We want a foldable camera quadcopter for families buying their first proper one: a forward camera that can be tipped from the remote, at least 80° down from level, and a second one looking straight down. The picture goes to the user's phone, which sits on the remote. We're a toy company with our own toolroom and assembly line, and we plan 200,000 a year. It's a lower-middle-price toy, so cost matters a lot. I'd rather pay for tooling once than for handwork on every unit.

It has to go in a school bag: folded with the propellers on and tucked in, no more than 185 x 100 x 65 mm, and 180 g ready to fly. It should open by hand in seconds and the arms must stay where you put them. We promise 12 minutes a charge. The battery swaps without tools, a spare comes in the box, and it charges at 5 V from the micro-USB leads we already ship. It'll be flown outdoors on dry days and landed badly, and I want about 200 flights out of it. Put lights on it so you can see which way it's facing.

The remote should stay within 170 x 80 x 60 mm over its controls when packed, and run on ordinary shop cells. It must hold phones 65 to 76 mm wide, up to 8 mm thick and 200 g, and stand on a table with one in place. Toy safety rules apply: a child mustn't reach the remote's cells without a tool, and whatever closes that compartment mustn't come loose and get lost.

# The design

**What twelve minutes asks of the rotors**

I plan for a flying mass of 150 g, so hover needs 1.47 N, or 0.37 N a rotor. Four 136 mm rotors sweep 0.058 m². The ideal hover power is then 1.47 N x √(1.47 / (2 x 1.2 x 0.058)) = 4.8 W. With 100 mm rotors it would be 6.5 W, so I take the large ones.

One lithium polymer cell of 3.7 V and 1.1 Ah holds 4.1 Wh. Over 0.2 h that is 20 W with nothing left, or 16 W with a fifth in reserve. Two cells in series would need a balancing charger; a single cell needs only a simple charger at 5 V.

Two hundred flights are 40 hours. Small brushed motors with gears typically wear out well before that, so each rotor sits directly on a brushless outrunner. At 3,200 rpm per volt the motor gives 3.0 mN·m per ampere, so its 3 A yield 9 mN·m against the 8 needed at full speed. At 8,700 rpm the back-EMF is 2.7 V, which leaves 1 V of the cell for losses. Four motors draw 12 A, 11 times the cell's capacity; it is rated for 15.

**Folding four arms into a school bag**

An arm measures 115 mm from the back of its eye to its tip. Two end to end on one level make 230 mm, too long. Two side by side add a 19.6 mm motor cup on each flank and give about 116 mm, too wide. So I stack them. The front arms fold rearward at z = 31.3 mm, and the rear arms fold forward beneath them at z = 6. The rear blades then top out near z = 28, under the nose floor at 30.

Rigid propellers turned lengthwise would stick out 56 mm behind the front motor cups, making 221 mm. Each blade therefore swings on a shoulder screw, 5.5 mm from the rotor's axis. Spin throws it straight, and it can give way when it hits something.

Open, the front arms turn 125° and the rear ones 120°. The motors stand 276 mm apart on the diagonal, with 43 mm between front and rear blade tips.

**Arms that stay put**

A latch on each arm would add pieces and a button. Instead, a coil spring presses each arm's eye onto its floor with 18 N. Two 0.6 mm teeth with 45° flanks drop into seats at both ends of the swing and hold with about 0.14 N·m, friction included, against a rotor torque of 0.008 N·m. Kerbs and thickened walls are the hard stops.

The eye bears at a radius of 6.05 mm, so the spring resists 18 x 6.05 = 109 N·mm of tipping. Hover makes 0.37 x 103 = 38 N·mm. Full thrust, about 0.95 N, makes 98 N·mm. A spring of 13 N would resist only 79 N·mm, and at full thrust the arm would rock by its play on the post. The stiffer spring makes unfolding harder and wears the plastic floor faster, but the arms must stay put. It has two working coils of 0.8 mm wire, and is squeezed from 7.3 mm to 4.5. A freshly charged cell pushes harder than my 0.95 N, so the hold at full throttle has to be tested on one, and so has the wear.

The front post is 5.6 mm across and hollow, because a screw comes up through it and pulls the top shell down over the eye. At full thrust it sees 0.95 x 97 / 14.3 mm³ = 6 MPa, low for ABS.

**A body built round the battery**

The pack, 30 mm wide and 14.5 high, slides in from the tail between the rear hinges. A hatch below would need a door and would cut the belly in two. Tapered ribs centre the pack before its socket meets the plug, and a square barb on a sprung tongue locks it. The main board stands on four posts on the tunnel's roof. Air enters under the video module in the nose and leaves by five notches in the tail; the tail light stands in the middle one.

The seam runs at z = 38 along the front and drops to 12.7 at the tail, so the top shell covers the rear hinges. Front legs are 37.3 mm long and rear feet 12 mm, which brings all four soles to one level.

**Two cameras**

The forward camera shares a pod with a 2 g servo, whose spline is keyed into one cheek. The servo's wires leave through a hollow trunnion in the other cheek. The servo is rated at 7 mN·m; a pod of about 6 g, with its weight 5 mm off the axis, needs 0.3. The second camera sits in a pocket in the belly cover.

**A remote that stands up with a phone**

A clamp on a stalk would not pack flat. I hinge a panel across the face, between the sticks, and it lies flush when shut. A sprung jaw slides out 32 mm. At 120° a 76 mm phone of 200 g has its weight 16 mm outside the remote's foot: 3.2 kg·mm. The open panel adds about 0.2. The body, about 120 g, resists with 34 mm x 120 g = 4.1 kg·mm.

Two sprung acetal pawls hold the panel open or shut with about 0.16 N·m, friction included. The phone and panel can pull with about 0.1 when the remote is tipped.

Three AAA cells lie behind a door with two tabs and one M2 screw. A washer keeps the screw on the door. The door alone would come right off when opened and could be mislaid, so a nylon strap, with one eye on that screw between door and washer, is screwed to the remote's back 13 mm beside it.

**Plastics and tooling**

At this volume every plastic shape is injection moulded. Shells, arms and remote are ABS, with walls mostly 1.0 to 1.4 mm and draft on the deep faces. Blades and the door's strap are PA6 for toughness, lenses milky PC, and pawls acetal because they slide on ABS. The front left and rear right arms are one hand, so two arm moulds serve four corners. The phone panel needs two slides for its pin bores; I accept them to keep the hinge in one piece.

Motors, servo, cameras, video module, cells, switches and stick gimbals are bought. The boards are FR4.

**Wires and the order of building**

Three thin wires run from each motor inside its arm, round the eye, and in a loop to the main board, where they are soldered. Flat flexes serve both cameras; the front one hangs in a loop that tilting draws out.

The camera pod and battery plug go into the lower shell first. The belly cover follows with its rear arms, then the video module, lights, main board and front arms. Everything is wired up and tried with the top open. Then the top shell goes on, with the arms swung out, and six screws from below close it. The front blades and the pack come last. For service the same six screws open the aircraft, but changing a motor means unsoldering its wires.

**Check against the brief**

- Folded size: met, about 165 x 87 x 59 mm with the blades tucked and the guards off; round 136 mm rotors they can't stay on, and would travel beside it, which the buyer has yet to agree to. The blade hinges have no detent, so the user tucks them by hand. The model shows the front left and rear right blades untucked, and measures about 186 x 132 mm over them.
- Mass: 150 g planned without guards, but the drawn pieces add up to about 158 g before wires and the boards' parts; to be weighed with the guards.
- Twelve minutes: to be tested. With 2 W for electronics and a fifth in reserve, a third of the remaining power must reach the air. At 180 g, with the guards on, hover ideally takes 4.8 x 1.2^1.5 = 6.3 W, and the share rises to 6.3 / 14 = 45%, a lot for rotors this small. At a 20 W average there is no reserve. One rotor's real hover power has to be measured before release; if it is too high, mass must come out, or the cell and its pack must grow.
- 200 flights: to be tested.
- Opening by hand in seconds: to be tested; no arm has a catch to release, but four guards have to be clipped on.
- Arms stay put: met in hover, with 38 N·mm against 109. At 0.95 N a rotor it is 98 against 109, which a spring a tenth too weak would use up, so its load needs a closer tolerance. The arm rocks from 109 / 103 = 1.06 N, and a freshly charged cell at 4.2 V can push past that. The controller must cap the rotors at 8,700 rpm, or the spring must be stiffer; neither is settled. Full throttle on such a cell is then to be tested.
- Cameras: tilt met, 0 to 90°, with the bezel at least 7 mm off level ground; the second one looks straight down. The picture on the phone is to be tested.
- Battery swap and spare: met. Charging at 5 V: to be tested, as the charger board is drawn without its parts. At 0.3 A a charge takes nearly four hours.
- Lights: to be tested. A lens round the nose and a strip behind it are lit, but both face mostly upward and may not show the heading from below or behind. So a red light on the main board's tail edge stands out 2 mm past the pack, where it can be seen from both. Whether it is bright enough by day has to be tried.
- Remote: met, 150 x 72 x 51.5 mm over the sticks, on three AAA cells.
- Phones: width and thickness met. An 8 mm phone with square edges fits to about 83 mm wide. Standing on a table is to be tested; the sum leaves a margin of only about a fifth.
- Cell compartment: met. It takes a tool, the screw stays on the door, and the strap keeps the door on the remote; how hard a pull the strap stands is to be tested.
- Other toy rules: missed, as fingers can reach the blades. The rest of them are to be tested.
- Bad landings: missed. A hard fall on one motor loads the hinge post through a 97 mm lever, and ABS breaks there at 40 MPa, under about 0.95 x 40 / 6 = 6 N, four times the aircraft's weight. The four posts must be steel and the 1.3 mm ABS floors that hold them thicker. How the posts are anchored has to be worked out, as the folded rear blades leave barely 2 mm under the front floors. Hard falls are still to be tested, also onto a guard's rim, where the lever grows to at least 97 + 68 = 165 mm.
- Cost at 200,000 a year: not costed. Thirty moulded shapes, and the guards on top of them, put much of it into tooling. Handwork remains: 14 wires soldered to each main board, and 56 screws a set. It has to be costed too, and plugs for the motor wires compared with solder.

The blades have no guards, nothing is sealed against rain, and pulling the pack is the only hard way to cut power. The remote's stop key needs the radio, so the controller must also land the aircraft when the signal is lost, and stop the rotors when a blade is blocked; that has still to be worked out. Fingers can reach the blades, so each rotor must get a clip-on guard. Its ring, and a clip that holds it on the motor's cup in a fall, have to be worked out; less than 180 - 158 = 22 g is left for all four and the steel posts together.

I haven't drawn the guards, the steel posts and their thicker floors in the model that follows. They hold up its release.

design.py (build123d, millimetres) builds the pieces and their assembly, and ends with product, the parts list, where each made piece names the folder of its shop programs. Its other words: bodies: what moves as one, the first standing still; joins: how the copies of a body hold; joints: a tree, each at 0 in the pose drawn; flexible: thin and springy; stops: copies that meet at the end of a range; followers: pushed along until they touch; springs: their two ends; cables: drawn only; order: each copy with the way it comes from, and how far; show: about six seconds of the product at work; beside: lies by the product; limbs: a latch, tab or flap that bends as part of its piece; yearly: how many are made in a year; spec: the ratings, loads, sizes and flows of such a product; drives: what moves each axis; balances: it walks, flies, swims or balances. Part 1 of 3:

FILE: design.py
"""Folding dual-camera quadcopter with its remote and a spare pack.

The nose points to -y, so +x is the aircraft's left; y = 0 is the line of the folded front motors.
"""

import math
from functools import cache

from build123d import *


# Mouldings and their screws
WALL = 1.1
DRAFT = 1
SCREW_D, SCREW_L = 1.7, 5  # thread-forming screws
PILOT_D, BOSS_D, CLEAR_D, SINK_D = 1.3, 3.7, 1.9, 3.6

# Heights of the fuselage
STAND = 6  # the soles lie so far under the fuselage's origin: 8 under the pack, 7 under the tilting camera
KEEL = 6  # lower edge of the battery tunnel, and top of the belly cover
ROOF = 21  # top of the tunnel
DECK = ROOF + WALL
HEAD = 30  # underside of the nose and shoulders
RIM = 38  # seam between the shells
SHELF = 1.3  # floors that the arms lie on
SKIRT = 12.7  # lower edge of the top shell at the tail
HAUNCH_TOP = 23

# Plan of the fuselage: corners (x, y, radius) of the left half, nose first
SHELL_PLAN = [(0, -153.5, 90), (19.3, -151.5, 2), (28.2, -141, 4), (30.7, -120, 60), (31.8, -93.5, 2), (21.7, -82, 8), (20.8, -11, 4), (17, -6, 3)]
HAUNCH_PLAN = [(27, -38.5, 4), (31.3, -33, 4), (31.3, -13, 4), (24, -7, 4)]  # shoulders over the rear hinges
TAIL_Y, STEP_Y, STEP_LEAN = -7, -42, 5  # the seam drops from RIM to SKIRT at STEP_Y
CHEST_Y = -98  # front wall of the tunnel
TUNNEL_X, FLANK_X, WAIST_X = 15.25, 16.5, 18.8
SIDE_LEAN, SKIRT_LEAN, CHIN_LEAN = 12, 1.5, 8

# Top of the shell
CROWN = [(-165, 38.8), (-147, 42.8), (-130, 45.1), (-110, 46.3), (-90, 46.4), (-55, 44.8), (-20, 43), (5, 41.5)]  # (y, z) along the middle
CROWN_R = 130
CHANNEL_DEPTH = [(-165, -0.2), (-140, -0.2), (-120, 0), (-100, 0.5), (-80, 0.7), (5, 0.7)]  # it runs out toward the nose
CHANNEL_PLAN, CHANNEL_Z = [(10.6, -126, 0), (8.2, -90, 100), (9, -54, 1), (15.9, -48.5, 1), (15.4, -19, 3), (11.5, -13, 0), (11.5, -2, 0)], 44.5
PANEL_PLAN = [(8.6, -44.5, 1), (14, -47, 0.4), (12.4, -19.5, 0.4), (8.6, -24, 1)]
PANEL_DEPTH = 0.35
BROW_PLAN, BROW_Z, BROW_SLOPE = [(0, -147.4, 48), (16.5, -144.2, 25), (27.3, -130.5, 24), (30.2, -108, 80), (38, -60, 0)], 42.7, 28
BROW_LAND = 0.5  # at the nose's corners the bevel ends this far over the seam, and not in a feather edge
RUMP_PLAN, RUMP_Z = [(27.7, -95, 0), (19.6, -50, 0), (16.8, -27, 0), (15.4, -14.5, 0), (10.5, -10, 0)], 42.2
NOSE_LENS_OUTER = [(0, -149.9, 100), (16.2, -148.4, 5), (26.7, -137, 2), (27.3, -127.5, 0.3)]
NOSE_LENS_INNER = [(26.3, -127.5, 0.3), (24.2, -134.7, 20), (16.2, -143.6, 20), (0, -147.7, 38)]
STRIP_ENDS = [(0, -138.5, 3.1), (0, -95, 2.1)]
LENS_PLAY, LENS_FLANGE, STRIP_DEEP = 0.12, 0.8, 2.9
BUTTON_Y, BUTTON_D = -85.5, 9.8
NOSE_SCREW, NOSE_SEAT = (18.5, -133), 36

# Arms. An arm is drawn about its hinge, pointing to +y, with its cover's underside at z = 0
HINGE_X, FRONT_HINGE_Y, REAR_HINGE_Y = 25, -97, -28
ARM_L, ARM_OFFSET, ARM_W, ARM_H, ROOT_H = 97, 3.5, 10, 8, 5.9
FRONT_SWING, REAR_SWING = 125, 120
FRONT_ARM_Z, REAR_ARM_Z = HEAD + SHELF, KEEL
POST_D, EYE_PLAY, HUB_D, EYE_R = 5.6, 0.15, 8, 6.3
FRONT_POST_TOP = RIM + 0.1
CUP_R, CUP_NOSE, CUP_BORE, MOTOR_SEAT = 9.8, 11.8, 16, 5.8
ROOT_STEP = (21.8, 13.6)  # y of the slanted step at the inner and the outer side
ROOT_DIMPLE = (3, 13.5)
ARM_SCREWS, ARM_SINK, CUP_SCREW_Y = (28, 80), 1.4, ARM_L + 9.6
SPINE_X, RIB_T, RIB_PITCH, RIB_FOOT = 5.1, 1.2, 7.4, 2.5  # ribs in an arm
# A spring presses each eye flat on its floor with 18 N, against 0.95 N of thrust; two teeth under the eye hold it folded or open with 0.14 N m
TOOTH_RS, TOOTH_W, TOOTH_H, TOOTH_FLANK, TOOTH_WAY, SEAT_PLAY, SEAT_PAD = (3.4, 5.5), 2, 0.6, 45, 117, 0.03, 0.35
ARM_SPRING_D, ARM_SPRING_WIRE, ARM_SPRING_L, ARM_LIFT = 7.6, 0.8, 4.5, 0.8  # 7.3 long when free, with two working coils
KERB_ALONG, KERB_T, KERB_H = (3.5, 10.5), 2, 1.6
FOOT_Y = ARM_L + 0.5

# Motor 1503, about the underside of its base
BELL_D, BELL_TOP, BLADE_SEAT, BLADE_PITCH_R, BLADE_TAP = 18, 8.6, 10, 5.5, 2.75
STATOR_D, STATOR_Z, STATOR_H, TEETH, POLES = 15, 3.4, 3, 9, 12
BACK_IRON = 0.6  # wall of the steel ring behind the magnets
MOUNT_R, MOUNT_M, BASE_H, TUBE_D, TUBE_H, SHAFT_D = 6, 1.6, 1.8, 5.2, 7, 1.5
BEARING_D, BEARING_H, BEARING_ZS = 4, 2, (0.8, 5)
MOUNT_L, MOUNT_HEAD_D = 3, 4  # wafer-head screws
MOUNT_TURN = 15  # the base is turned in its cup, so that their heads pass the boss at the arm's tip

# Blade, about its hinge, pointing to +x: (x, leading edge, trailing edge)
BLADE_PLAN = [(4, 3.9, -4), (9, 5.6, -6.4), (16, 6.6, -8.6), (24, 7, -9.4), (33, 6.9, -9.1), (42, 6.3, -8.1), (51, 5.2, -6.3), (58.5, 4, -4.1), (61.5, 3, -2.6)]
BLADE_L = 62.5
BLADE_ANGLE = [(-8, 4), (0, 6), (9, 13), (18, 18), (28, 17), (45, 12), (70, 8)]  # pitch along the span
BLADE_RISE = [(-8, 3.5), (0, 3.7), (12, 3.9), (28, 2.4), (45, 0.5), (70, 0.2)]
BLADE_THICK = [(-8, 1.6), (0, 1.5), (12, 1.25), (30, 1.1), (70, 0.9)]
BLADE_CAMBER_R = 70
ROOT_D, ROOT_TALL, SHOULDER_D, BLADE_HEAD_D, BLADE_SINK = 6.2, 4.8, 2.5, 4.4, 0.6
BLADE_PLAY, BLADE_FLOAT, BLADE_THREAD = 0.15, 0.1, 2.2  # round the shoulder; above and below; the screw's thread
BLADE_LEAD, BLADE_LAG = 130, 126  # swing from straight out until it meets the other blade's root

# name: (side, front, hinge line of the blades, headings of the two blades), as drawn with the arms folded; the front left and rear right blades are not tucked
CORNERS = {
    "front left": (1, True, -33, (-15, 247)),
    "front right": (-1, True, 12, (-13, 283)),
    "rear left": (1, False, -28, (89, 86)),
    "rear right": (-1, False, 40, (-49, 315)),
}

# Camera pod, about its tilt axis
TILT_Y, TILT_Z, TILT = -113, 15, 90
POD_X, POD_FRONT, POD_BACK, POD_SIDE_H, POD_H = 11, -12.3, 13.6, 4.6, 7.5
POD_SCREWS = [(-7.7, -7.5), (-7.7, 8)]
TRUNNION_D, TRUNNION_L = 6, 2.4
CHEEK_X, CHEEK_R, CHEEK_T, CHEEK_TAIL_T = 11.3, 8, 5.1, 2.6
SERVO_X, SERVO_Y, SERVO_T, SPLINE_D, SPLINE_END = (-5, 9.6), (-3.8, 12.2), 8, 3.2, 13.8
CAMERA_W, CAMERA_BODY, CAMERA_L, LENS_D = 8, 4.2, 7.2, 5.6
CAMERA_Y, DOWN_CAMERA_Y = -5.6, -91
FLEX_T, FLEX_END, FLEX_SLOT_Y = 0.2, 12.5, -125  # a camera's flex is 6 wide, and ends in 24 contacts at 0.5

# Pack, about the middle of its underside at the socket end
PACK_L, PACK_W, PACK_H, PACK_SEAM, PACK_WALL = 74, 30, 14.5, 9.8, 1
PACK_HEAD_L, PACK_HEAD_DROP, PACK_RAKE = 16, 4, 8
PACK_Y, PACK_Z = -78, KEEL + 0.2
LATCH_ROOT, LATCH_TIP, LATCH_W, LATCH_SWELL = 36, 56.6, 12, 0.6
BARB_Y, BARB_W, BARB_H, BARB_RAMP, LATCH_BAR, TAB_H = 50.8, 8, 1, 2.4, 2.5, 2.8
SNAP_YS, SNAP_W, SNAP_T, SNAP_GAP, SNAP_Z, SNAP_TOP, SNAP_BARB, SNAP_TAPER = (13, 33, 53), 4, 0.9, 1, 11.3, 13.1, 0.55, 3.5
CELL, CELL_RIB, CELL_ROOM = (23, 52, 10), 1.8, 0.5  # with its protection board
CELL_Y, SOCKET, BLADE_X, SOCKET_TAG, SOCKET_LEAD_IN = 7.6, (10, 5.5, 4.5), 2.5, (6, 3), 0.45
CHARGER, CHARGER_Y, CHARGER_Z, CHARGER_LAMP, CHARGER_PAD = (25, 8.5, 0.8), 68, 5.9, -8.5, (9.5, -2.6)
SPARE_PACK = (54, -76)  # where its socket end lies

# Boards and their leads
BOARD_W, BOARD_YS, BOARD_T, BOARD_Z, BOARD_HOLE_D = 32, (-95, -11), 1, 27, 2
BOARD_SCREWS = [(x, y) for x in (-13, 13) for y in (-92, -14)]
BATTERY_PADS = (3, -92.3)
PHASE_X, PHASE_YS = 14.4, {True: (-76, -71, -66), False: (-27, -32, -37)}
VIDEO_PLUG, SERVO_PLUG, LIGHT_PLUG, ANTENNA_PAD = (10.6, -85.5), (-10.6, -85.5), (0, -78.5), (0, -16)
TAIL_LIGHT, TAIL_LIGHT_Y = (2, 7, 5), -9  # it ends 2 behind the pack, so that it shows from below
LED_BOARD, LED_HOLE, LED_HOLE_D, LED_PAD = (40, 6, 0.8), 15.5, 1.8, (18.4, 1.2)
STRIP_BOARD, NOSE_BOARD = (0, -118.5, 37.5), (0, -143, 36)
VIDEO, VIDEO_Y, VIDEO_Z = (26, 22, 0.8), -118.5, HEAD + SHELF + 2
FLEX_SOCKET, FLEX_SOCKETS, VIDEO_SOCKET = (15.5, 4, 1.2), [(0, -9), (-4.8, 9)], (8, 8.5)
SLEEVE_D, SLEEVE_L, SLEEVE_AT = 2.6, 14, (-24, -120)  # the video antenna
WHIP_D, WHIP_RISE, WHIP_RUN = 0.8, 8, 23  # a quarter wave at 2.4 GHz
BELLY_SCREW, BELLY_SEAT = (10, -84), KEEL + 0.2
SWITCH_W, SWITCH_BODY, SWITCH_H, KEY_SWITCH_H, PLUNGER_D, SWITCH_TRAVEL = 6, 3.5, 9.5, 14, 3.5, 0.25
CAP_TOP, CAP_FLANGE, CAP_GRIP = 8.2, 4.7, 2.5  # from the plunger's tip
CAP_PLAY, CAP_LIFT = 0.6, 0.5  # round a cap, and over its flange
CRUSH, CRUSH_RIB_D = 0.12, 0.6  # three ribs in a stick cap's socket

# Remote, about the middle of its back
REMOTE_AT = (116.5, -67.5)
REMOTE_W, REMOTE_L, REMOTE_R, REMOTE_BEVEL = 72, 150, 20, 4
REMOTE_H, REMOTE_SEAM, REMOTE_WALL, BACK_BEVEL = 39, 15, 1.4, 1.8
STICKS, STICK_PIVOT, STICK_SWING, DOME_R, STICK_L = [(2, 51), (2, -51)], 26.5, 25, 16.4, 25
COLLAR_R, COLLAR_LAND_R, COLLAR_BORE, COLLAR_H = 15.7, 12.6, 21.8, 1.3
LEVER_D, LEVER_L, LEVER_GRIP = 4, 14.5, 4
GIMBAL_LEGS, GIMBAL_LEG_D, GIMBAL_HOLE_D = [(x, y) for x in (-6.3, 6.3) for y in (-6.3, 6.3)], 1.1, 1.3
KEYS = [(x, side * y) for side in (1, -1) for x, y in ((-22, 53), (-22, 40), (-5.5, 28), (8, 28))]
KEY_D, POWER_KEY, LAMP = 7.4, (24.5, -40), (24.5, 28)
REMOTE_BOARD, REMOTE_BOARD_Z, REMOTE_HOLE_D = (60, 136, 1.6), 16.8, 3.8
REMOTE_SCREWS = [(x, y) for x in (-23, 23) for y in (-63, 63)]
REMOTE_POSTS = [(x, y) for x in (-24, 24) for y in (-32, 32)] + STICKS
BAY, BAY_TOP, DOOR, DOOR_SCREW_Y = (34, 50), 12.8, (39, 64, 2.6), 28.8
DOOR_TABS, DOOR_TAB, DOOR_TAB_Z, DOOR_SINK, DOOR_SCREW_L, KEEPER, INSERT = (-9, 9), (6, 2), REMOTE_WALL + 0.15, 1.6, 5, (4.3, 0.5), (3, 3)
STRAP_L, STRAP_W, STRAP_T = 13, 4.8, 0.6  # ties the door to the back
KEEPER_Z = DOOR[2] + STRAP_T
CONTACT_W, CONTACT_T, CONTACT_SLOT, CONTACT_LAP = 9, 0.3, 1, 0.9
CONTACT_DOME = 1.6  # a plus contact ends 0.5 behind its slot's lips: the shortest pip of IEC LR03, 0.8, reaches it, and a cell's flat end does not
AAA_D, AAA_L, AAA_PITCH, AAA_Z = 10.3, 44.3, 11, 7.2  # IEC LR03
CONTACT_PRELOAD = 0.3  # the springs are 7 high when free, and are drawn squeezed to this much into the cells
REMOTE_PADS, REMOTE_ANTENNA, SOUNDER = [(11, 17), (-11, -17)], (27, 0), (-24, 13)

# Phone rest: the panel across the remote swings up, and its sprung jaw takes phones to 85 wide
REST_W, JAW_X = 38.4, -30.9
REST_Z, REST_PLAY, PIVOT_X, PIVOT_Z, REST_SWING = 22.1, 0.15, 31, 34, 120
PIN_D, PIN_L, PIN_Y, BARREL_R, KNUCKLE_Y = 3, 16, 8.4, 3.3, 6.8
LEDGE_X, JAW_TAIL, JAW_TRAVEL, JAW_PEGS = 24.4, 19, 32, [(-27.2, y) for y in (9.5, -9.5)]
FACE_T, FACE_SCREWS, FACE_BOSS_D = 1.2, JAW_PEGS + [(21.2, y) for y in (12, -12)], 3.2
PAD_L, PAD_PROFILE = 37, [(0, 0), (2.6, 0), (2.6, 1), (1, 5), (1, 9), (0, 9)]  # (thickness, height): its lip hooks over the phone's edge
# Two sprung pawls bear on the knuckles with 22 N each, and hold the rest shut, or against its open stop, with 0.16 N m
SILL_X, SILL_Z, CAM_R, CAM_CORNER, CAM_FLAT = 26.3, PIVOT_Z - 5.3, 4.7, -72, 15
CAM_END, LUG_Y, LUG_TOP = 16.5, 16.8, PIVOT_Z - 2.5  # beyond its cam each knuckle has a heel, which meets a lug beside the pin's bearing
PAWL, PAWL_Y, PAWL_ROOF, PAWL_PLAY, PAWL_TRAVEL, PAWL_FLOOR = (6.4, 8.8, 5.8), 12, 10, 0.1, 0.6, 21
PAWL_SPRING_D, PAWL_SPRING_WIRE, PAWL_SPRING_L = 4.2, 0.7, 7
SPRING_D, SPRING_WIRE, SPRING_X, SPRING_L, HOOK_POST_D = 3.2, 0.45, -25.5, 45.5, 1.9


# ---------------------------------------------------------------- outlines and drafted features


def tan(degrees):
    return math.tan(math.radians(degrees))


def polar(radius, degrees):
    return Vector(radius * math.cos(math.radians(degrees)), radius * math.sin(math.radians(degrees)))


def smooth(table, x):
    """The value at x on a fair curve through the rows (x, value)."""
    k = max(0, min(len(table) - 2, sum(row[0] <= x for row in table) - 1))
    slope = lambda i: (table[min(i + 1, len(table) - 1)][1] - table[max(i - 1, 0)][1]) / (table[min(i + 1, len(table) - 1)][0] - table[max(i - 1, 0)][0])
    (x0, a), (x1, b) = table[k], table[k + 1]
    h = x1 - x0
    t = (x - x0) / h
    return (1 + 2 * t) * (1 - t) ** 2 * a + t * (1 - t) ** 2 * h * slope(k) + t * t * (3 - 2 * t) * b + t * t * (t - 1) * h * slope(k + 1)


def both_sides(half):
    """The corners of a left half, followed by their mirror images."""
    return half + [(-x, y, r) for x, y, r in reversed(half) if x]


def belt(circles):
    """An outline stretched anticlockwise round circles (x, y, radius); a negative radius is a hollow."""
    return lambda grow: [(Vector(x, y), r + grow) for x, y, r in circles]


def rounded(corners):
    """An outline through corners (x, y, radius)."""
    if sum(a[0] * b[1] - b[0] * a[1] for a, b in zip(corners, corners[1:] + corners[:1])) < 0:
        corners = corners[::-1]
    points = [Vector(x, y) for x, y, _ in corners]

    def circles(grow):
        out = []
        for k, (point, corner) in enumerate(zip(points, corners)):
            a, b = (point - points[k - 1]).normalized(), (points[(k + 1) % len(points)] - point).normalized()
            mitre, way = Vector(a.Y + b.Y, -a.X - b.X) / (1 + a.dot(b)), math.copysign(1, a.cross(b).Z)
            radius = way * max(corner[2] + way * grow, 0.2) if corner[2] else 0
            out.append((point + mitre * (grow - radius), radius))
        return out

    return circles


def oblong(x0, x1, y0, y1, radius=0):
    return rounded([(x0, y0, radius), (x1, y0, radius), (x1, y1, radius), (x0, y1, radius)])


def centred(width, length, radius=0):
    return oblong(-width / 2, width / 2, -length / 2, length / 2, radius)


def normals(circles):
    """The outward direction, in degrees, of the tangent that leaves each circle."""
    pairs = zip(circles, circles[1:] + circles[:1])
    return [math.degrees(math.atan2((b - a).Y, (b - a).X) - math.acos((r - s) / (b - a).length)) for (a, r), (b, s) in pairs]


def section(outline, z, grow=0):
    """The outline as a face at height z, grown all round."""
    circles, edges, up = outline(grow), [], Vector(0, 0, z)
    ways = normals(circles)
    for k, (centre, radius) in enumerate(circles):
        come, go, (following, its_radius) = ways[k - 1], ways[k], circles[(k + 1) % len(circles)]
        if radius:
            turn = (go - come) % 360 if radius > 0 else -((come - go) % 360)
            edges.append(Edge.make_three_point_arc(*[centre + polar(radius, come + turn * f) + up for f in (0, 0.5, 1)]))
        edges.append(Edge.make_line(centre + polar(radius, go) + up, following + polar(its_radius, go) + up))
    return Face(Wire(edges))


class Tapered(BasePartObject):
    """A ruled loft of one outline through levels (z, grow)."""

    def __init__(self, outline, *levels, mode=Mode.ADD):
        super().__init__(Solid.make_loft([section(outline, z, grow).outer_wire() for z, grow in sorted(levels)], ruled=True), mode=mode)


class Drafted(Tapered):
    """An outline drawn out from z0 to z1, narrowing by the draft."""

    def __init__(self, outline, z0, z1, draft=DRAFT, grow=0, mode=Mode.ADD):
        super().__init__(outline, (z0, grow), (z1, grow - abs(z1 - z0) * tan(draft)), mode=mode)


class Pin(BasePartObject):
    """A round boss or core pin, d across at z0, narrowing by the draft toward z1."""

    def __init__(self, d, z0, z1, draft=DRAFT, mode=Mode.ADD):
        base, height = Plane((0, 0, z0), x_dir=(1, 0, 0), z_dir=(0, 0, z1 - z0)), abs(z1 - z0)
        super().__init__(Solid.make_cone(d / 2, d / 2 - height * tan(draft), height, base) if draft else Solid.make_cylinder(d / 2, height, base), mode=mode)


class Block(BasePartObject):
    """A box between two values on each axis."""

    def __init__(self, xs, ys, zs, mode=Mode.ADD):
        super().__init__(Solid.make_box(*[abs(b - a) for a, b in (xs, ys, zs)], Plane((min(xs), min(ys), min(zs)))), mode=mode)


def under(height, xs, ys, depth=70):
    """The solid beneath the surface z = height(x, y)."""
    face = Face.make_surface_from_array_of_points([[Vector(x, y, height(x, y)) for x in xs] for y in ys], tol=0.01, min_deg=3, max_deg=3)
    return Solid.extrude(face, (0, 0, -depth))


def pair(x, y):
    return [(x, y), (-x, y)]


CUT, KEEP = Mode.SUBTRACT, Mode.INTERSECT
SHELL, HAUNCH, CHANNEL = (rounded(both_sides(plan)) for plan in (SHELL_PLAN, HAUNCH_PLAN, CHANNEL_PLAN))
STRIP = belt(STRIP_ENDS)
NOSE_LENS = rounded(both_sides(NOSE_LENS_OUTER + NOSE_LENS_INNER))
ARM_IN, ARM_OUT = ARM_OFFSET - ARM_W / 2, ARM_OFFSET + ARM_W / 2
ARM = belt([
    (0, 0, EYE_R), (ARM_OUT - 10, 9, 10), (ARM_OUT + 6, ARM_L - 12, -6), (ARM_OFFSET, ARM_L, CUP_R), (ARM_OFFSET, ARM_L + CUP_NOSE - 6.8, 6.8),
    (ARM_OFFSET, ARM_L, CUP_R), (ARM_IN - 6, ARM_L - 12, -6), (ARM_IN - 20, 22, -20),
])


def hinge_frame(side, front, z=0):
    """Where an arm lies folded. The front left and the rear right arm are of one hand."""
    return Location((side * HINGE_X, FRONT_HINGE_Y if front else REAR_HINGE_Y, z), (0, 0, 0 if front else 180))


def hand_of(side, front):
    return side if front else -side


# ---------------------------------------------------------------- top shell, lenses, button


def crown(x, y):
    return smooth(CROWN, y) - x * x / (2 * CROWN_R)


@cache
def under_crown(drop=0, sunk=0):
    """All beneath the shell's back, lowered by drop, and by sunk times the channel's depth."""
    return under(lambda x, y: crown(x, y) - drop - sunk * smooth(CHANNEL_DEPTH, y), range(-45, 46, 15), range(-165, 6, 10))


@cache
def brow(inset=0):
    """The cone that bevels the nose."""
    top = BROW_Z - inset / math.cos(math.radians(BROW_SLOPE))
    with BuildPart() as cone:
        Tapered(rounded(both_sides(BROW_PLAN)), *[(top + dz, -dz / tan(BROW_SLOPE)) for dz in (-16, 7)])
    return cone.part


@cache
def ahead_of_step(shift=0):
    """All that lies under the seam and ahead of the place where it drops."""
    with BuildPart() as block:
        with BuildSketch(Plane.YZ):
            Polygon((-200, -30), (STEP_Y + shift + (RIM + 30) * tan(STEP_LEAN), -30), (STEP_Y + shift, RIM), (-200, RIM), align=None)
        extrude(amount=70, both=True)
    return block.part


@cache
def hull(inset=0):
    """The top shell as a solid; with an inset, the room in it."""
    bottom = SKIRT - 2 * inset
    with BuildPart() as bevels:
        Block((-50, 50), (-78, 10), (26, 46.5))
        Tapered(rounded(both_sides(RUMP_PLAN)), *[(z, RUMP_Z - z - inset * math.sqrt(2)) for z in (25, 46.8 - inset)], mode=CUT)
    with BuildPart() as chin:
        Block((-50, 50), (-170, -96), (30 if inset else RIM + BROW_LAND, 47))
        add(brow(inset), mode=CUT)
    with BuildPart() as body:
        Tapered(SHELL, (bottom, (RIM - bottom) * tan(SKIRT_LEAN) - inset), (RIM, -inset), (48, (RIM - 48) * tan(SIDE_LEAN) - inset))
        add(under_crown(inset), mode=KEEP)
        add([bevels.part, chin.part], mode=CUT)
        Tapered(HAUNCH, (bottom, (SKIRT - bottom) * tan(3) - 1.2 * inset), (HAUNCH_TOP - 2.5 - inset / 2, -0.3 - 1.2 * inset), (HAUNCH_TOP - 1.2 * inset, -2.8 - inset / 2))
    return body.part


@cache
def shell_room():
    with BuildPart() as sunk:
        Drafted(CHANNEL, 50, 35, 0, grow=1)
        add(under_crown(WALL, 1.3), mode=CUT)
    with BuildPart() as room:
        add(hull(WALL))
        add(sunk.part, mode=CUT)
        Drafted(oblong(-30, 30, TAIL_Y + 0.3, 5), SKIRT - 3, 48, -SKIRT_LEAN, mode=CUT)  # the tail wall is thicker over the pack
    return room.part


def tunnel_mouth():
    with BuildPart() as mouth:
        Drafted(oblong(-FLANK_X - 0.7, FLANK_X + 0.7, TAIL_Y - 4, TAIL_Y + 5), SKIRT - 1, DECK + 0.1, 3)
        with Locations((0, TAIL_Y)), GridLocations(5, 0, 5, 1):  # the air that has passed the boards leaves here
            Drafted(centred(2.8, 8), DECK - 0.5, BOARD_Z + 3, 3)
        Drafted(oblong(-TAIL_LIGHT[0] / 2 - 0.6, TAIL_LIGHT[0] / 2 + 0.6, TAIL_Y - 4.2, TAIL_Y + 4.2), DECK - 0.6, BOARD_Z + 3.4, 3)  # the tail light stands in the middle one
    return mouth.part


def make_top_shell():
    with BuildPart() as channel:
        Tapered(CHANNEL, *[(z, (z - CHANNEL_Z) * tan(35)) for z in (40.5, 47)])
        add(under_crown(0, 1), mode=CUT)
    with BuildPart() as panels:
        Drafted(rounded(PANEL_PLAN), 49, 40, 0)
        mirror(about=Plane.YZ)
        add(under_crown(PANEL_DEPTH, 1), mode=CUT)
    with BuildPart() as shell:
        add(hull())
        add(ahead_of_step(), mode=CUT)
        add(shell_room(), mode=CUT)
        add(channel.part, mode=CUT)
        add(panels.part, mode=CUT)
        add(tunnel_mouth(), mode=CUT)
        with Locations((0, BUTTON_Y)):
            Pin(BUTTON_D + 2.8, crown(0, BUTTON_Y) - 1.6, BOARD_Z + BOARD_T + SWITCH_H + CAP_FLANGE + CAP_LIFT)  # collar that guides the button
            Pin(BUTTON_D + CAP_PLAY, 40, 50, 0, mode=CUT)
        Drafted(STRIP, 38, 50, 0, mode=CUT)
        Drafted(NOSE_LENS, RIM + 0.5, 50, 0, mode=CUT)
        with Locations(*pair(*NOSE_SCREW)):
            Pin(BOSS_D + 0.2, crown(*NOSE_SCREW) - 0.6, NOSE_SEAT)
            Pin(PILOT_D, NOSE_SEAT, crown(*NOSE_SCREW) - WALL - 0.1, 0, mode=CUT)
        for y, post_top, eye_z, skin in ((FRONT_HINGE_Y, FRONT_POST_TOP, FRONT_ARM_Z, crown(HINGE_X, FRONT_HINGE_Y)), (REAR_HINGE_Y, SKIRT, REAR_ARM_Z, HAUNCH_TOP)):
            with BuildPart():  # bosses on the hinges' posts, with ribs on which the springs seat
                with Locations(*pair(HINGE_X, y)):
                    Pin(POST_D - 0.6, skin, post_top + 0.5, 0.6)
                    Pin(POST_D - 0.8, post_top + 0.5, post_top, 30)
                    with PolarLocations(0, 2, 0, 180):
                        Drafted(centred(1.1, ARM_SPRING_D + 0.4), eye_z + ROOT_H + ARM_SPRING_L, skin + 1, -0.6)
                add(hull(WALL / 2), mode=KEEP)
            with Locations(*pair(HINGE_X, y)):
                Pin(PILOT_D, post_top, skin - WALL - 0.25, 0, mode=CUT)
    return shell.part


def make_light_strip():
    with BuildPart() as flange:
        Drafted(STRIP, 36, 50, 0, grow=LENS_FLANGE)
        add(shell_room(), mode=KEEP)
    with BuildPart() as lens:
        Drafted(STRIP, 35, 50, 0, grow=-LENS_PLAY)
        add(under_crown(0, 1), mode=KEEP)
        add(flange.part)
        add(under_crown(STRIP_DEEP), mode=CUT)
    return lens.part


def make_nose_lens():
    with BuildPart() as flange:
        Drafted(NOSE_LENS, 36, 50, 0, grow=LENS_FLANGE)
        add(hull(WALL), mode=KEEP)
    with BuildPart() as lens:
        Drafted(NOSE_LENS, 35, 50, 0, grow=-LENS_PLAY)
        add(brow(), mode=KEEP)
        add(flange.part)
        add(brow(WALL + 1.3), mode=CUT)
    return lens.part


def key_cap(d):
    """A cap that slips over a tact switch, and is kept on by its flange under the shell; z = 0 is the plunger's tip."""
    with BuildPart() as cap:
        Pin(d, CAP_FLANGE, CAP_TOP)
        fillet(cap.edges().sort_by(Axis.Z)[-1], 0.5)
        Pin(d + 1.6, CAP_FLANGE - 1, CAP_FLANGE, 0)
        if d > 9:
            Pin(d - 2 * WALL, CAP_FLANGE - 1, CAP_TOP - 1.2, mode=CUT)
        Pin(PLUNGER_D + 2.6, CAP_TOP - 1, -CAP_GRIP, 0.6)
        Pin(PLUNGER_D + 0.15, -CAP_GRIP, 0, 0, mode=CUT)
        Pin(PLUNGER_D + 0.7, -CAP_GRIP, 0.3 - CAP_GRIP, 45, mode=CUT)
        Pin(PLUNGER_D - 0.8, 0, CAP_TOP - 1.2, mode=CUT)
    return cap.part


def make_power_button():
    return key_cap(BUTTON_D)


# ---------------------------------------------------------------- lower shell and belly cover

TUNNEL = oblong(-TUNNEL_X, TUNNEL_X, CHEST_Y + WALL + 0.2, 5)


def swung(swing, x, y):
    """Where a point of a left-hand arm lies when the arm is open."""
    return Vector(x, y).rotate(Axis.Z, -swing)


def arm_window(side, front, z0, z1):
    """The room that an arm sweeps through a wall. Its leading edge is the stop of the open arm."""
    (swing, back), hand = (FRONT_SWING, -5.2) if front else (REAR_SWING, -9), hand_of(side, front)
    corners = [swung(swing, ARM_OUT + 0.02, 8), swung(swing, ARM_OUT + 0.02, 24), Vector(26, 16), Vector(back, 17), Vector(back, 4)]
    return hinge_frame(side, front) * Solid.make_loft(
        [section(rounded([(hand * p.X, p.Y, 0) for p in corners]), z, (z - z0) * tan(3)).outer_wire() for z in (z0, z1)], ruled=True)


def buttress(side, front):
    """Thickens the wall where the open arm bears on it."""
    hand = hand_of(side, front)
    with BuildPart() as block:
        with Locations(hinge_frame(side, front)):
            Drafted(oblong(hand * 3.4, hand * 9, -17, -10), *((HEAD, RIM + 1) if front else (KEEL - SHELF, SKIRT + 1)), 0.6)
    return block.part


def kerb(hand):
    """The plan of the low wall that the folded arm lies against."""
    way = normals(ARM(0))[-1]
    corners = [polar(EYE_R + 0.02 + out, way) + polar(KERB_ALONG[end], way - 90) for out, end in ((0, 0), (0, 1), (KERB_T, 1), (KERB_T, 0))]
    return rounded([(hand * p.X, p.Y, 0.3) for p in corners])


def tub(inset, rear_y, z0=KEEL, z1=HEAD + 0.5):
    """The middle of the fuselage: upright beside the tunnel, flaring above the deck."""
    flank = [(KEEL, FLANK_X + 0.1), (DECK, FLANK_X + 0.3), (z1, FLANK_X + 0.3 + (WAIST_X - FLANK_X) * (z1 - DECK) / (HEAD - DECK))]
    levels = [(max(z, z0), x) for z, x in flank if z >= z0 or z == DECK]
    return Solid.make_loft([section(oblong(-x, x, CHEST_Y - (z - KEEL) * tan(0.7), rear_y), z, -inset).outer_wire() for z, x in levels], ruled=True)


def teeth(hand, turn=0, z=0, grow=0):
    """The two teeth under an eye, turned as the arm opens."""
    with BuildPart() as ridges:
        with Locations((0, 0, z)), PolarLocations(0, 2, hand * (TOOTH_WAY - turn)):
            Drafted(oblong(*TOOTH_RS, -TOOTH_W / 2, TOOTH_W / 2), 0, -TOOTH_H - grow, TOOTH_FLANK, grow=grow)
    return ridges.part


def hinge_seat(side, front):
    """Adds to a floor what an arm turns on: the hollow post, the kerb, and the seats of the teeth, folded and open, with a pad under them."""
    (floor, top, swing), hand = (FRONT_ARM_Z, FRONT_POST_TOP, FRONT_SWING) if front else (REAR_ARM_Z, SKIRT, REAR_SWING), hand_of(side, front)
    with Locations(hinge_frame(side, front)):
        Drafted(belt([(0, way * 2, 4.4) for way in (1, -1)]), floor - SHELF, floor - SHELF - SEAT_PAD, 40)
        Pin(POST_D, floor - 0.3, top - 0.3, 0.6)
        Pin(POST_D - 0.14, top - 0.3, top, 40)
        Pin(SINK_D, floor - SHELF - SEAT_PAD, top - WALL, 0.6, mode=CUT)
        Pin(CLEAR_D, floor - SHELF, top, 0, mode=CUT)
        Drafted(kerb(hand), floor - SHELF + 0.1, floor + KERB_H, 0.6)
    for turn in (0, swing):
        add(hinge_frame(side, front) * teeth(hand, turn, floor, SEAT_PLAY), mode=CUT)


def behind_tail():
    """All behind the leaning end of the tunnel."""
    with BuildPart() as block:
        Drafted(oblong(-60, 60, TAIL_Y + 0.8, 60), DECK + 0.1, -25, -3)
    return block.part


def make_lower_shell():
    chin = (RIM - HEAD - 1) * tan(CHIN_LEAN)
    with BuildPart() as tail:
        Drafted(oblong(-FLANK_X - 0.2, FLANK_X + 0.2, STEP_Y - 4, TAIL_Y + 2), KEEL, DECK)
        add([ahead_of_step(-0.1), behind_tail()], mode=CUT)
    with BuildPart() as bulkhead:  # closes the step of the seam
        Drafted(SHELL, SKIRT, RIM, SKIRT_LEAN, grow=(RIM - SKIRT) * tan(SKIRT_LEAN))
        add(ahead_of_step(-0.1), mode=KEEP)
        add(ahead_of_step(-0.1 - WALL), mode=CUT)
    with BuildPart() as shell:
        Tapered(SHELL, (HEAD, -chin - 0.8), (HEAD + 1, -chin), (RIM, 0))
        add(tub(0, STEP_Y + 5))
        add(ahead_of_step(-0.1), mode=KEEP)
        add([bulkhead.part, tail.part])
        with BuildPart(mode=CUT):
            Tapered(SHELL, (HEAD + SHELF, -chin - WALL), (RIM + 0.5, 0.07 - WALL))
            add(tub(WALL, STEP_Y + 8, DECK, HEAD + SHELF + 0.5))
            add([buttress(side, True) for side in (1, -1)], mode=CUT)
        for side in (1, -1):
            add(arm_window(side, True, HEAD + SHELF, RIM + 1), mode=CUT)
            hinge_seat(side, True)

        # Battery tunnel, with the wall that carries the connector and the slots for the camera's cheeks
        Drafted(TUNNEL, ROOF, KEEL - 1, -0.6, mode=CUT)
        Drafted(oblong(-TUNNEL_X - 0.5, TUNNEL_X + 0.5, PACK_Y - 1.4, PACK_Y - 0.1), ROOF + 0.2, KEEL + 2, 0.6)
        Drafted(oblong(-SOCKET[0] / 2, SOCKET[0] / 2, PACK_Y - 3, PACK_Y + 2), PACK_Z + PACK_SEAM + 0.1, KEEL, -0.6, grow=0.05, mode=CUT)
        Drafted(oblong(-0.75, 0.75, PACK_Y - 8.9, PACK_Y - 4.55), ROOF + 0.2, PACK_Z + PACK_SEAM - SOCKET[2], 0.6)  # takes the push of the pack on the connector
        for side in (1, -1):
            guide = [(TUNNEL_X + 0.5, 0), (PACK_W / 2 + 0.03, 0), (PACK_W / 2 + 0.03, 7), (TUNNEL_X + 0.5, 21)]  # centres the pack before its socket meets the blades
            Drafted(rounded([(side * x, PACK_Y - 0.5 + y, 0) for x, y in guide]), ROOF + 0.2, KEEL + 5, 0.6)
            tail_x = CHEEK_X + CHEEK_TAIL_T
            Drafted(oblong(side * (tail_x - 0.05), side * (tail_x + 1.8), TILT_Y + CHEEK_R + 0.1, CHEST_Y + 0.5), HEAD + 0.3, KEEL + 1, 0.6)  # backs a cheek
            Drafted(oblong(side * CHEEK_X, side * tail_x, CHEST_Y - 8, CHEST_Y + 2), ROOF, KEEL - 1, -0.6, grow=0.05, mode=CUT)
        with Locations(*pair(*BELLY_SCREW)):
            Pin(5, ROOF + 0.5, BELLY_SEAT + WALL, 1.5)
            Pin(PILOT_D, KEEL, BELLY_SEAT + SCREW_L + 0.8, 0, mode=CUT)
            Pin(3, DECK, BELLY_SEAT + SCREW_L + 2, 1.5, mode=CUT)

        # Deck: lightening holes, the slot for the leads, and the main board's posts
        with Locations((0, -46)), GridLocations(9, 11, 3, 5):
            Pin(6, ROOF - 0.5, DECK + 0.5, 0, mode=CUT)
        Drafted(oblong(-10.5, 10.5, CHEST_Y + 1.5, -89, 0.8), ROOF - 0.5, DECK + 0.5, 0, mode=CUT)
        with Locations(*BOARD_SCREWS):
            Pin(BOSS_D + 0.1, DECK - 0.3, BOARD_Z)
            Pin(PILOT_D, BOARD_Z, DECK + 0.1, 0, mode=CUT)
        for side in (1, -1):
            with Locations((0, -54), (0, -70)):  # ribs that line the top shell up
                Drafted(oblong(side * 18, side * 19.9, -0.75, 0.75), HEAD + 0.6, RIM + 1.2, 0.6)

        # Nose: screw wells, posts of the light boards, the slot for the camera's flex, and air inlets under the video module, which stands on two ribs
        with Locations(*pair(*NOSE_SCREW)):
            Pin(SINK_D + 2.1, HEAD + 0.5, NOSE_SEAT)
            Pin(SINK_D, HEAD, NOSE_SEAT - WALL, mode=CUT)
            Pin(CLEAR_D, HEAD, NOSE_SEAT, 0, mode=CUT)
        for (x, y, z), along in ((STRIP_BOARD, (0, LED_HOLE)), (NOSE_BOARD, (LED_HOLE, 0))):
            with Locations(*[(x + way * along[0], y + way * along[1]) for way in (1, -1)]):
                Pin(2.8, HEAD + 0.5, z)
                Pin(1.4, z, z + LED_BOARD[2] + 0.4, 0)
        with Locations((0, FLEX_SLOT_Y)):
            Drafted(centred(FLEX_END + 1.5, 2.4, 1), HEAD - 0.5, HEAD + SHELF + 0.5, 0, mode=CUT)
        with Locations((0, VIDEO_Y + 3.5)), GridLocations(4, 0, 5, 1):
            Drafted(centred(1.6, 13, 0.7), HEAD - 0.5, HEAD + SHELF + 0.5, 0, mode=CUT)
        for side in (1, -1):
            Drafted(oblong(side * (VIDEO[0] / 2 - 1.6), side * (VIDEO[0] / 2 - 0.2), VIDEO_Y - 9, VIDEO_Y + 9), HEAD + 0.5, VIDEO_Z)
            with Locations((0, VIDEO_Y - 7), (0, VIDEO_Y + 7)):
                Drafted(oblong(side * (VIDEO[0] / 2 - 1), side * (VIDEO[0] / 2 + 1.5), -0.6, 0.6), HEAD + 0.5, VIDEO_Z)
                Drafted(oblong(side * (VIDEO[0] / 2 + 0.15), side * (VIDEO[0] / 2 + 1.45), -0.55, 0.55), VIDEO_Z, VIDEO_Z + 1.2)
    return shell.part


def make_belly_cover():
    bottom, notch = KEEL - SHELF, PACK_Y + PACK_L - PACK_HEAD_L - 0.3
    with BuildPart() as cover:
        Drafted(HAUNCH, bottom, SKIRT - 0.1, 3, grow=(SKIRT - bottom) * tan(3))
        with BuildPart(mode=CUT):
            Drafted(HAUNCH, SKIRT, KEEL, 0.6, grow=-WALL + 0.1)
            add([buttress(side, False) for side in (1, -1)], mode=CUT)
        Drafted(oblong(-FLANK_X - 0.3, FLANK_X + 0.3, CHEST_Y, 0), KEEL, SKIRT, -DRAFT, mode=CUT)
        for side in (1, -1):
            add(arm_window(side, False, KEEL, SKIRT + 1), mode=CUT)
        Drafted(rounded(both_sides([(FLANK_X + 0.1, CHEST_Y, 1), (FLANK_X + 0.1, -47, 4), (HINGE_X, -36, 0)])), bottom, KEEL, 0)
        Drafted(oblong(-TUNNEL_X - 0.1, TUNNEL_X + 0.1, notch, 0, 1), bottom - 1, KEEL + 1, 0, mode=CUT)  # the pack's head hangs here
        for side in (1, -1):
            hinge_seat(side, False)
        with Locations((0, -56)), GridLocations(13, 3.6, 2, 9):  # vents
            Drafted(centred(10, 1.5, 0.7), bottom - 1, KEEL + 1, 0, mode=CUT)
        with Locations((0, PACK_Y + BARB_Y + 0.15)):  # the pack's barb drops in ahead of a bar, and its tab hangs behind it
            Drafted(oblong(-BARB_W / 2 - 0.6, BARB_W / 2 + 0.6, -BARB_RAMP - 1.2, 0), bottom - 1, KEEL + 1, 0, mode=CUT)
            Drafted(oblong(-LATCH_W / 2 - 0.5, LATCH_W / 2 + 0.5, LATCH_BAR, PACK_HEAD_L, 1), bottom - 1, KEEL + 1, 0, mode=CUT)
        with Locations((0, DOWN_CAMERA_Y)):  # pocket and window of the downward camera
            Drafted(centred(CAMERA_W + 2.9, CAMERA_W + 2.9, 1), KEEL, KEEL + 3.5)
            Drafted(centred(CAMERA_W + 0.3, CAMERA_W + 0.3), KEEL + 3.5, KEEL + 1.8, mode=CUT)
            Pin(LENS_D + 0.3, bottom - 1, KEEL + 2, 0, mode=CUT)
        Drafted(oblong(-SOCKET[0] / 2 + 0.3, SOCKET[0] / 2 - 0.3, PACK_Y - 1.35, PACK_Y - 0.15), KEEL, PACK_Z + PACK_SEAM - SOCKET[2] - 0.05, 0.6)  # holds the connector up
        for side in (1, -1):  # ribs that line it up in the tunnel
            Drafted(oblong(side * (TUNNEL_X - 1.2), side * TUNNEL_X, -94.5, -88), KEEL, KEEL + 1.5)
        with Locations(*pair(*BELLY_SCREW)):
            Pin(SINK_D + 2.2, KEEL - 0.3, BELLY_SEAT + WALL)
            Pin(SINK_D, bottom, BELLY_SEAT, mode=CUT)
            Pin(CLEAR_D, bottom, BELLY_SEAT + WALL, 0, mode=CUT)
    return cover.part


# ---------------------------------------------------------------- arms


def root_zone(shift=0):
    """The plan behind the slanted step at an arm's root."""
    slope = (ROOT_STEP[1] - ROOT_STEP[0]) / ARM_W
    return rounded([(-12, -12, 0), (14, -12, 0), *[(x, ROOT_STEP[0] + slope * (x - ARM_IN) + shift, 0) for x in (14, -12)]])


@cache
def arm_room(inset):
    """The channel in an arm, which is lower under the root and under the motor."""
    with BuildPart() as room:
        Tapered(ARM, (0, -inset + 0.04), (ARM_H - 0.9 - inset / 2, -0.2 - inset), (ARM_H - inset, -0.7 - inset))
        Drafted(root_zone(1.3 * inset), ARM_H + 1, ROOT_H - inset, 2, mode=CUT)
        with Locations((ARM_OFFSET, ARM_L)):
            Pin(CUP_BORE + 2 * inset + 0.3, ARM_H, MOTOR_SEAT - inset - 0.1, 2, mode=CUT)
    return room.part


def wire_notch():
    """Where the wires leave the eye"""
    with BuildPart() as notch:
        with Locations(Rot(0, 0, 250)):
            Drafted(oblong(HUB_D / 2 + 0.6, EYE_R + 2, -2.2, 2.2), 0, ROOT_H - WALL, 3)
    return notch.part


def arm_ribs():
    """A spine that leaves a lane for the wires, braced to the inner wall in a zigzag. At the root they reach down to the cover."""
    wall_x, (first, last) = ARM_IN + 0.6, ARM_SCREWS
    root = [(2.2, 3.1), (SPINE_X, 13), (SPINE_X, first - 3.4)], [(-2.6, 2), (SPINE_X, 13), (wall_x - 0.3, 18), (SPINE_X, 23.5)]
    zigzag = [(wall_x if k % 2 else SPINE_X, first + k * RIB_PITCH) for k in range(8)]
    with BuildPart() as ribs:
        for runs, foot_z in ((root, WALL), (([(SPINE_X, first - 4), (SPINE_X, last)], zigzag), RIB_FOOT)):
            for a, b in [ends for run in runs for ends in zip(run, run[1:])]:
                Drafted(belt([(*a, RIB_T / 2), (*b, RIB_T / 2)]), foot_z, ARM_H, -0.6)
        add(arm_room(WALL / 2), mode=KEEP)
    return ribs.part


def arm(hand):
    with BuildPart() as part:
        Tapered(ARM, (WALL, 0), (ARM_H - 0.9, -0.2), (ARM_H, -1.1))
        Drafted(root_zone(), ROOT_H, ARM_H + 1, -8, mode=CUT)
        add(arm_room(WALL), mode=CUT)
        add(arm_ribs())
        with Locations(ROOT_DIMPLE):
            Pin(1.5, ROOT_H, ROOT_H - 0.25, 20, mode=CUT)
        Pin(HUB_D, ROOT_H - 0.5, WALL, 0.6)  # the eye
        Pin(POST_D + EYE_PLAY, WALL, ROOT_H, 0.6, mode=CUT)
        add(wire_notch(), mode=CUT)
        with Locations(*[(ARM_OFFSET, y) for y in ARM_SCREWS]):
            Pin(BOSS_D, ARM_H - 0.5, ARM_SINK + WALL)
            Pin(PILOT_D, 0, ARM_H - WALL, 0, mode=CUT)
        with Locations((ARM_OFFSET, CUP_SCREW_Y)):
            Pin(BOSS_D - 0.2, ARM_H - 1, WALL, 0.6)
            Pin(PILOT_D, 0, ARM_H - WALL - 0.4, 0, mode=CUT)
        with Locations((ARM_OFFSET, ARM_L)):  # the motor's cup
            Pin(CUP_BORE, ARM_H, MOTOR_SEAT, mode=CUT)
            Pin(4.5, 0, ARM_H, 0, mode=CUT)
            Drafted(oblong(-1.8, 1.8, -7.6, -4.2, 0.8), 0, ARM_H, 0, mode=CUT)
            with PolarLocations(MOUNT_R, 3, 90 + MOUNT_TURN):
                Pin(MOUNT_M + 0.2, 0, ARM_H, 0, mode=CUT)
        if hand < 0:
            mirror(about=Plane.YZ, mode=Mode.REPLACE)
    return part.part


def foot(height, inset=0):
    """The hollow leg under a motor."""
    top, sole = oblong(-5.6, 5.6, -6, 6, 4.5), oblong(-3.3, 3.3, -1.8, 5.2, 2.8)
    ends = [section(top, 0.01 + 2 * inset, -inset), section(sole, inset - height, -inset)]
    return Pos(ARM_OFFSET, FOOT_Y) * Solid.make_loft([end.outer_wire() for end in ends], ruled=True)


def arm_cover(hand, front):
    height = STAND + (FRONT_ARM_Z if front else REAR_ARM_Z)
    with BuildPart() as cover:
        Tapered(ARM, (0, -0.25), (0.3, 0), (WALL, 0))
        with Locations((ARM_OFFSET, ARM_L)):  # a pad that spreads the leg's load
            Pin(CUP_BORE - 0.8, WALL, WALL + 0.7, 10)
        add(foot(height))
        add(foot(height, WALL), mode=CUT)
        Pin(POST_D + EYE_PLAY + 0.04, -1, 2, 0, mode=CUT)
        Pin(POST_D + EYE_PLAY + 0.7, 0, 0.4, 45, mode=CUT)
        add(teeth(1))
        with Locations((ARM_OFFSET, CUP_SCREW_Y)):
            Pin(CLEAR_D, 0, WALL, 0, mode=CUT)
        with Locations(*[(ARM_OFFSET, y) for y in ARM_SCREWS]):
            Pin(SINK_D + 1.9, 0.5, ARM_SINK + WALL)
            Pin(SINK_D, 0, ARM_SINK, mode=CUT)
            Pin(CLEAR_D, 0, ARM_H, 0, mode=CUT)
        with Locations((ARM_OFFSET, ARM_L - 9.7)), GridLocations(2.6, 0, 3, 1):  # air for the motor
            Drafted(centred(1.3, 3.6, 0.6), -1, 2, 0, mode=CUT)
        for x in (ARM_IN + WALL + 0.65, ARM_OUT - WALL - 0.65):  # lips inside the arm's walls
            Drafted(oblong(x - 0.5, x + 0.5, ARM_SCREWS[0] + 6, ARM_SCREWS[1] - 6), WALL, WALL + 1)
        if hand < 0:
            mirror(about=Plane.YZ, mode=Mode.REPLACE)
    return cover.part


def make_arm_a():
    return arm(1)


def make_arm_b():
    return arm(-1)


def coil_spring(d, wire, length):
    with BuildPart() as spring:
        Pin(d, 0, length, 0)
        Pin(d - 2 * wire, 0, length, 0, mode=CUT)
    return spring.part


def make_arm_spring():
    return coil_spring(ARM_SPRING_D, ARM_SPRING_WIRE, ARM_SPRING_L)


def make_front_left_leg():
    return arm_cover(1, True)


def make_front_right_leg():
    return arm_cover(-1, True)


def make_rear_left_foot():
    return arm_cover(-1, False)


def make_rear_right_foot():
    return arm_cover(1, False)


# ---------------------------------------------------------------- blades


@cache
def under_blade(face, hand):
    """All beneath a blade's upper face (1), lower face (-1) or mean surface (0). Hand 1 turns anticlockwise."""

    def height(x, y):
        y *= hand
        thickness = smooth(BLADE_THICK, x) * (0.45 + 0.55 * math.exp(-((y / 7) ** 2)))
        return smooth(BLADE_RISE, x) + y * tan(smooth(BLADE_ANGLE, x)) - y * y / (2 * BLADE_CAMBER_R) + face * thickness / 2

    return under(height, range(-8, 71, 6), range(-15, 16, 3), 25)


def blade(hand):
    edge = [(x, hand * back) for x, _, back in BLADE_PLAN] + [(BLADE_L, 0)] + [(x, hand * lead) for x, lead, _ in reversed(BLADE_PLAN)]
    with BuildPart() as part:
        with BuildSketch(Plane.XY.offset(-8)):
            with BuildLine():
                outline = Spline((0, -hand * 2.4), *edge, (0, hand * 2.4))
                Line(outline @ 1, outline @ 0)
            make_face()
        extrude(amount=20, dir=(0, 0, 1))
        add(under_blade(1, hand), mode=KEEP)
        add(under_blade(-1, hand), mode=CUT)
        waist = smooth(BLADE_RISE, 0)
        Pin(ROOT_D, waist, ROOT_TALL)
        Pin(ROOT_D, waist, BLADE_FLOAT)
        Pin(SHOULDER_D + BLADE_PLAY, 0, ROOT_TALL, 0, mode=CUT)
        Pin(BLADE_HEAD_D + 0.3, ROOT_TALL, ROOT_TALL - BLADE_SINK, mode=CUT)
    return part.part


def make_blade_a():
    return blade(-1)


def make_blade_b():
    return blade(1)


# ---------------------------------------------------------------- camera pod and its cheeks

POD = oblong(-POD_X, POD_X, POD_FRONT, POD_BACK, 2)
ALONG_X, ALONG_Y = Rot(0, 90, 0), Rot(-90, 0, 0)  # a pin's z then lies along x or y


def pod_body(way, inset=0):
    flank, top = POD_SIDE_H - inset / 3, POD_H - inset
    return Solid.make_loft([section(POD, way * z, grow - inset).outer_wire() for z, grow in ((-inset, 0.03 * inset), (flank, -0.12), (top, -2.8 + 0.7 * inset))], ruled=True)


def pod_bores():
    """For the servo's leads and spline, and the lens."""
    with BuildPart() as bores:
        with Locations(ALONG_X):
            Pin(TRUNNION_D - 2, -POD_X + 1.5, -POD_X - 5, 0)
            Pin(SPLINE_D + 0.6, POD_X - 1.5, POD_X + 1, 0)
        with Locations(ALONG_Y):
            Pin(LENS_D + 0.1, POD_FRONT + 1.5, POD_FRONT - 2, 0)
    return bores.part

def pod_half(way):
    """The upper (1) or lower (-1) half."""
    with BuildPart() as half:
        add(pod_body(way))
        with Locations(ALONG_X):
            Pin(TRUNNION_D, -POD_X + 0.6, -POD_X - TRUNNION_L, 0)
        with Locations(ALONG_Y):
            Pin(LENS_D + 3, POD_FRONT + 0.6, POD_FRONT - 0.7, 15)  # bezel
        Block((-20, 20), (-20, 20), (0, -way * 10), mode=CUT)
        add(pod_body(way, WALL), mode=CUT)
        for y0, y1 in ((SERVO_Y[0] - 1.3, SERVO_Y[0] - 0.1), (-1.8, -0.6), (9.4, 10.6)):  # ribs that cradle the servo
            Drafted(oblong(SERVO_X[0] + 0.5, SERVO_X[1] - 2, y0, y1), way * (POD_H - 0.5), way * (2 if y0 < SERVO_Y[0] else SERVO_T / 2))
        Drafted(oblong(SERVO_X[0] - 1.3, SERVO_X[0] - 0.1, -3, 3), way * (POD_H - 0.5), way * 2.6)
        Drafted(oblong(-2, 2, CAMERA_Y - 2.7, CAMERA_Y - 1.5), way * (POD_H - 0.5), way * CAMERA_W / 2)
        with Locations(*POD_SCREWS):
            if way > 0:
                Pin(3.2, POD_H - 0.9, 0)
                Pin(1.1, 0, POD_H - 1.8, 0, mode=CUT)
            else:
                Pin(4.9, 0.9 - POD_H, 0)
                Pin(3.1, -POD_H, -WALL, mode=CUT)
                Pin(1.6, -POD_H, 0, 0, mode=CUT)
        add(pod_bores(), mode=CUT)
        if way > 0:  # the camera's flex leaves here
            Drafted(oblong(-5, FLEX_END - 4.5, CAMERA_Y - 0.95, CAMERA_Y + 0.35, 0.5), POD_H + 0.5, POD_H - WALL - 0.3, 0, mode=CUT)
    return half.part


def make_pod_top():
    return pod_half(1)


def make_pod_bottom():
    return pod_half(-1)


def spline(grow=0):
    """The servo's output: ten teeth."""
    return rounded([(*tuple(polar(SPLINE_D / 2 + grow - 0.2 * (k % 2), 18 * k))[:2], 0) for k in range(20)])


def cheek_tail(side):
    """Seen along the tilt axis: x is the height (down on the left cheek), y runs aft."""
    return oblong(side * (TILT_Z - KEEL - 0.05), side * (TILT_Z - ROOF + 0.05), 3, CHEST_Y - TILT_Y + 2.7)


def cheek_channel(side):
    with BuildPart() as channel:
        Drafted(oblong(side * (TILT_Z - KEEL - 1.2), side * (TILT_Z - ROOF + 1.2), 4, CHEST_Y - TILT_Y + 4), 0, CHEEK_TAIL_T - 1.2, 3)
    return channel.part


def cheek(side):
    """About the tilt axis, with z pointing away from the pod. The left one takes the servo's spline, the right one the trunnion."""
    wall_y = CHEST_Y - TILT_Y
    low, high = side * (TILT_Z - KEEL - 0.4), side * (TILT_Z - ROOF + 0.4)
    with BuildPart() as part:
        Pin(2 * CHEEK_R, 0, CHEEK_T)
        chamfer(part.edges().sort_by(Axis.Z)[-1], 1.4)
        Drafted(cheek_tail(side), 0, CHEEK_TAIL_T)
        Drafted(oblong(low, high, wall_y + WALL + 0.3, wall_y + WALL + 1.5), CHEEK_TAIL_T - 0.2, CHEEK_TAIL_T + 1.2)  # hooks behind the fuselage's wall
        Pin(2 * (CHEEK_R - WALL), 0, CHEEK_T - WALL - 0.8, mode=CUT)
        Pin(2 * (CHEEK_R - WALL) - 0.12, CHEEK_T - WALL - 0.8, CHEEK_T - WALL, 45, mode=CUT)
        add(cheek_channel(side), mode=CUT)
        with Locations(*pair(3.4, 0)):  # ribs beside the leads' lane
            Drafted(oblong(-0.6, 0.6, 5.8, wall_y + 1.5), CHEEK_TAIL_T - 1, 0)
        if side > 0:
            Pin(SPLINE_D + 2.3, CHEEK_T - 0.5, 0)
            Drafted(spline(-0.02), 0, SPLINE_END - CHEEK_X + 0.3, 0, mode=CUT)
        else:
            Pin(TRUNNION_D + 2.4, CHEEK_T - 0.5, 0)
            Pin(TRUNNION_D + 0.25, 0, CHEEK_T - WALL, 0.6, mode=CUT)
            Drafted(oblong(-1.4, 1.4, 0, 5.5), 0, CHEEK_T - WALL, mode=CUT)  # the leads turn aft here
    return part.part


def make_left_cheek():
    return cheek(1)


def make_right_cheek():
    return cheek(-1)


# ---------------------------------------------------------------- pack

PACK = oblong(-PACK_W / 2, PACK_W / 2, 0, PACK_L, 1.5)


def tray_body(inset=0):
    """The tray with its head as a solid; the outer end is raked."""

    def level(start, z):
        plan = oblong(-PACK_W / 2, PACK_W / 2, start, PACK_L + (z - PACK_SEAM) * tan(PACK_RAKE), 1.5)
        return section(plan, z, (z - PACK_SEAM) * tan(0.6) - inset).outer_wire()

    spans = [(0, (inset, PACK_SEAM + inset)), (PACK_L - PACK_HEAD_L, (inset - PACK_HEAD_DROP, inset))]
    front, head = [Solid.make_loft([level(start, z) for z in zs], ruled=True) for start, zs in spans]
    return front + head


def tray_notches():
    with BuildPart() as notches:
        Drafted(oblong(-SOCKET[0] / 2, SOCKET[0] / 2, -1, 2), PACK_SEAM - SOCKET[2], PACK_SEAM + 1, -3, grow=0.03)
        Drafted(oblong(-4.2, 4.2, PACK_L - 2.5, PACK_L + 1), CHARGER_Z + CHARGER[2] - 0.1, PACK_SEAM + 1, -3)  # micro-USB B receptacle
    return notches.part


def snap_places():
    """On the inside of the pack's wall, with x pointing outward."""
    return [Pos(side * (PACK_W / 2 - PACK_WALL), y) * Rot(0, 0, 90 - 90 * side) for side in (1, -1) for y in SNAP_YS]


def snap_hook():
    """It stands free on the tray's floor, and springs in toward the cell."""
    face, back = -SNAP_GAP, -SNAP_GAP - SNAP_T
    with BuildPart() as hook:
        with BuildSketch(Plane.XZ):
            Polygon((back - 0.2, PACK_WALL - 0.2), (face, PACK_WALL - 0.2), (face, SNAP_Z), (face + SNAP_BARB, SNAP_Z), (face + SNAP_BARB, SNAP_Z + 0.5), (face - 0.2, SNAP_TOP), (back, SNAP_TOP), align=None)
        extrude(amount=SNAP_W, both=True)
        Tapered(oblong(-3, 1, -SNAP_W / 2, SNAP_W / 2), *[(z, (SNAP_Z - z) * tan(SNAP_TAPER)) for z in (0, PACK_H)], mode=KEEP)
    return hook.part


def snap_slots(way):
    """Through the lid's top (1) or the tray's floor (-1), to the catching faces."""
    z0, z1, half = (SNAP_Z - 0.05, PACK_H + 1, SNAP_W / 2 + 0.2) if way > 0 else (SNAP_Z, -1, SNAP_W / 2 + 0.01)
    with BuildPart() as slot:
        Drafted(oblong(-SNAP_GAP, 1, -half, half), z0, z1, -SNAP_TAPER)
        Drafted(oblong(-2 * SNAP_GAP if way > 0 else -SNAP_GAP, -0.2, -SNAP_W, SNAP_W), z0, z1, -0.5, mode=KEEP)
    return [place * slot.part for place in snap_places()]
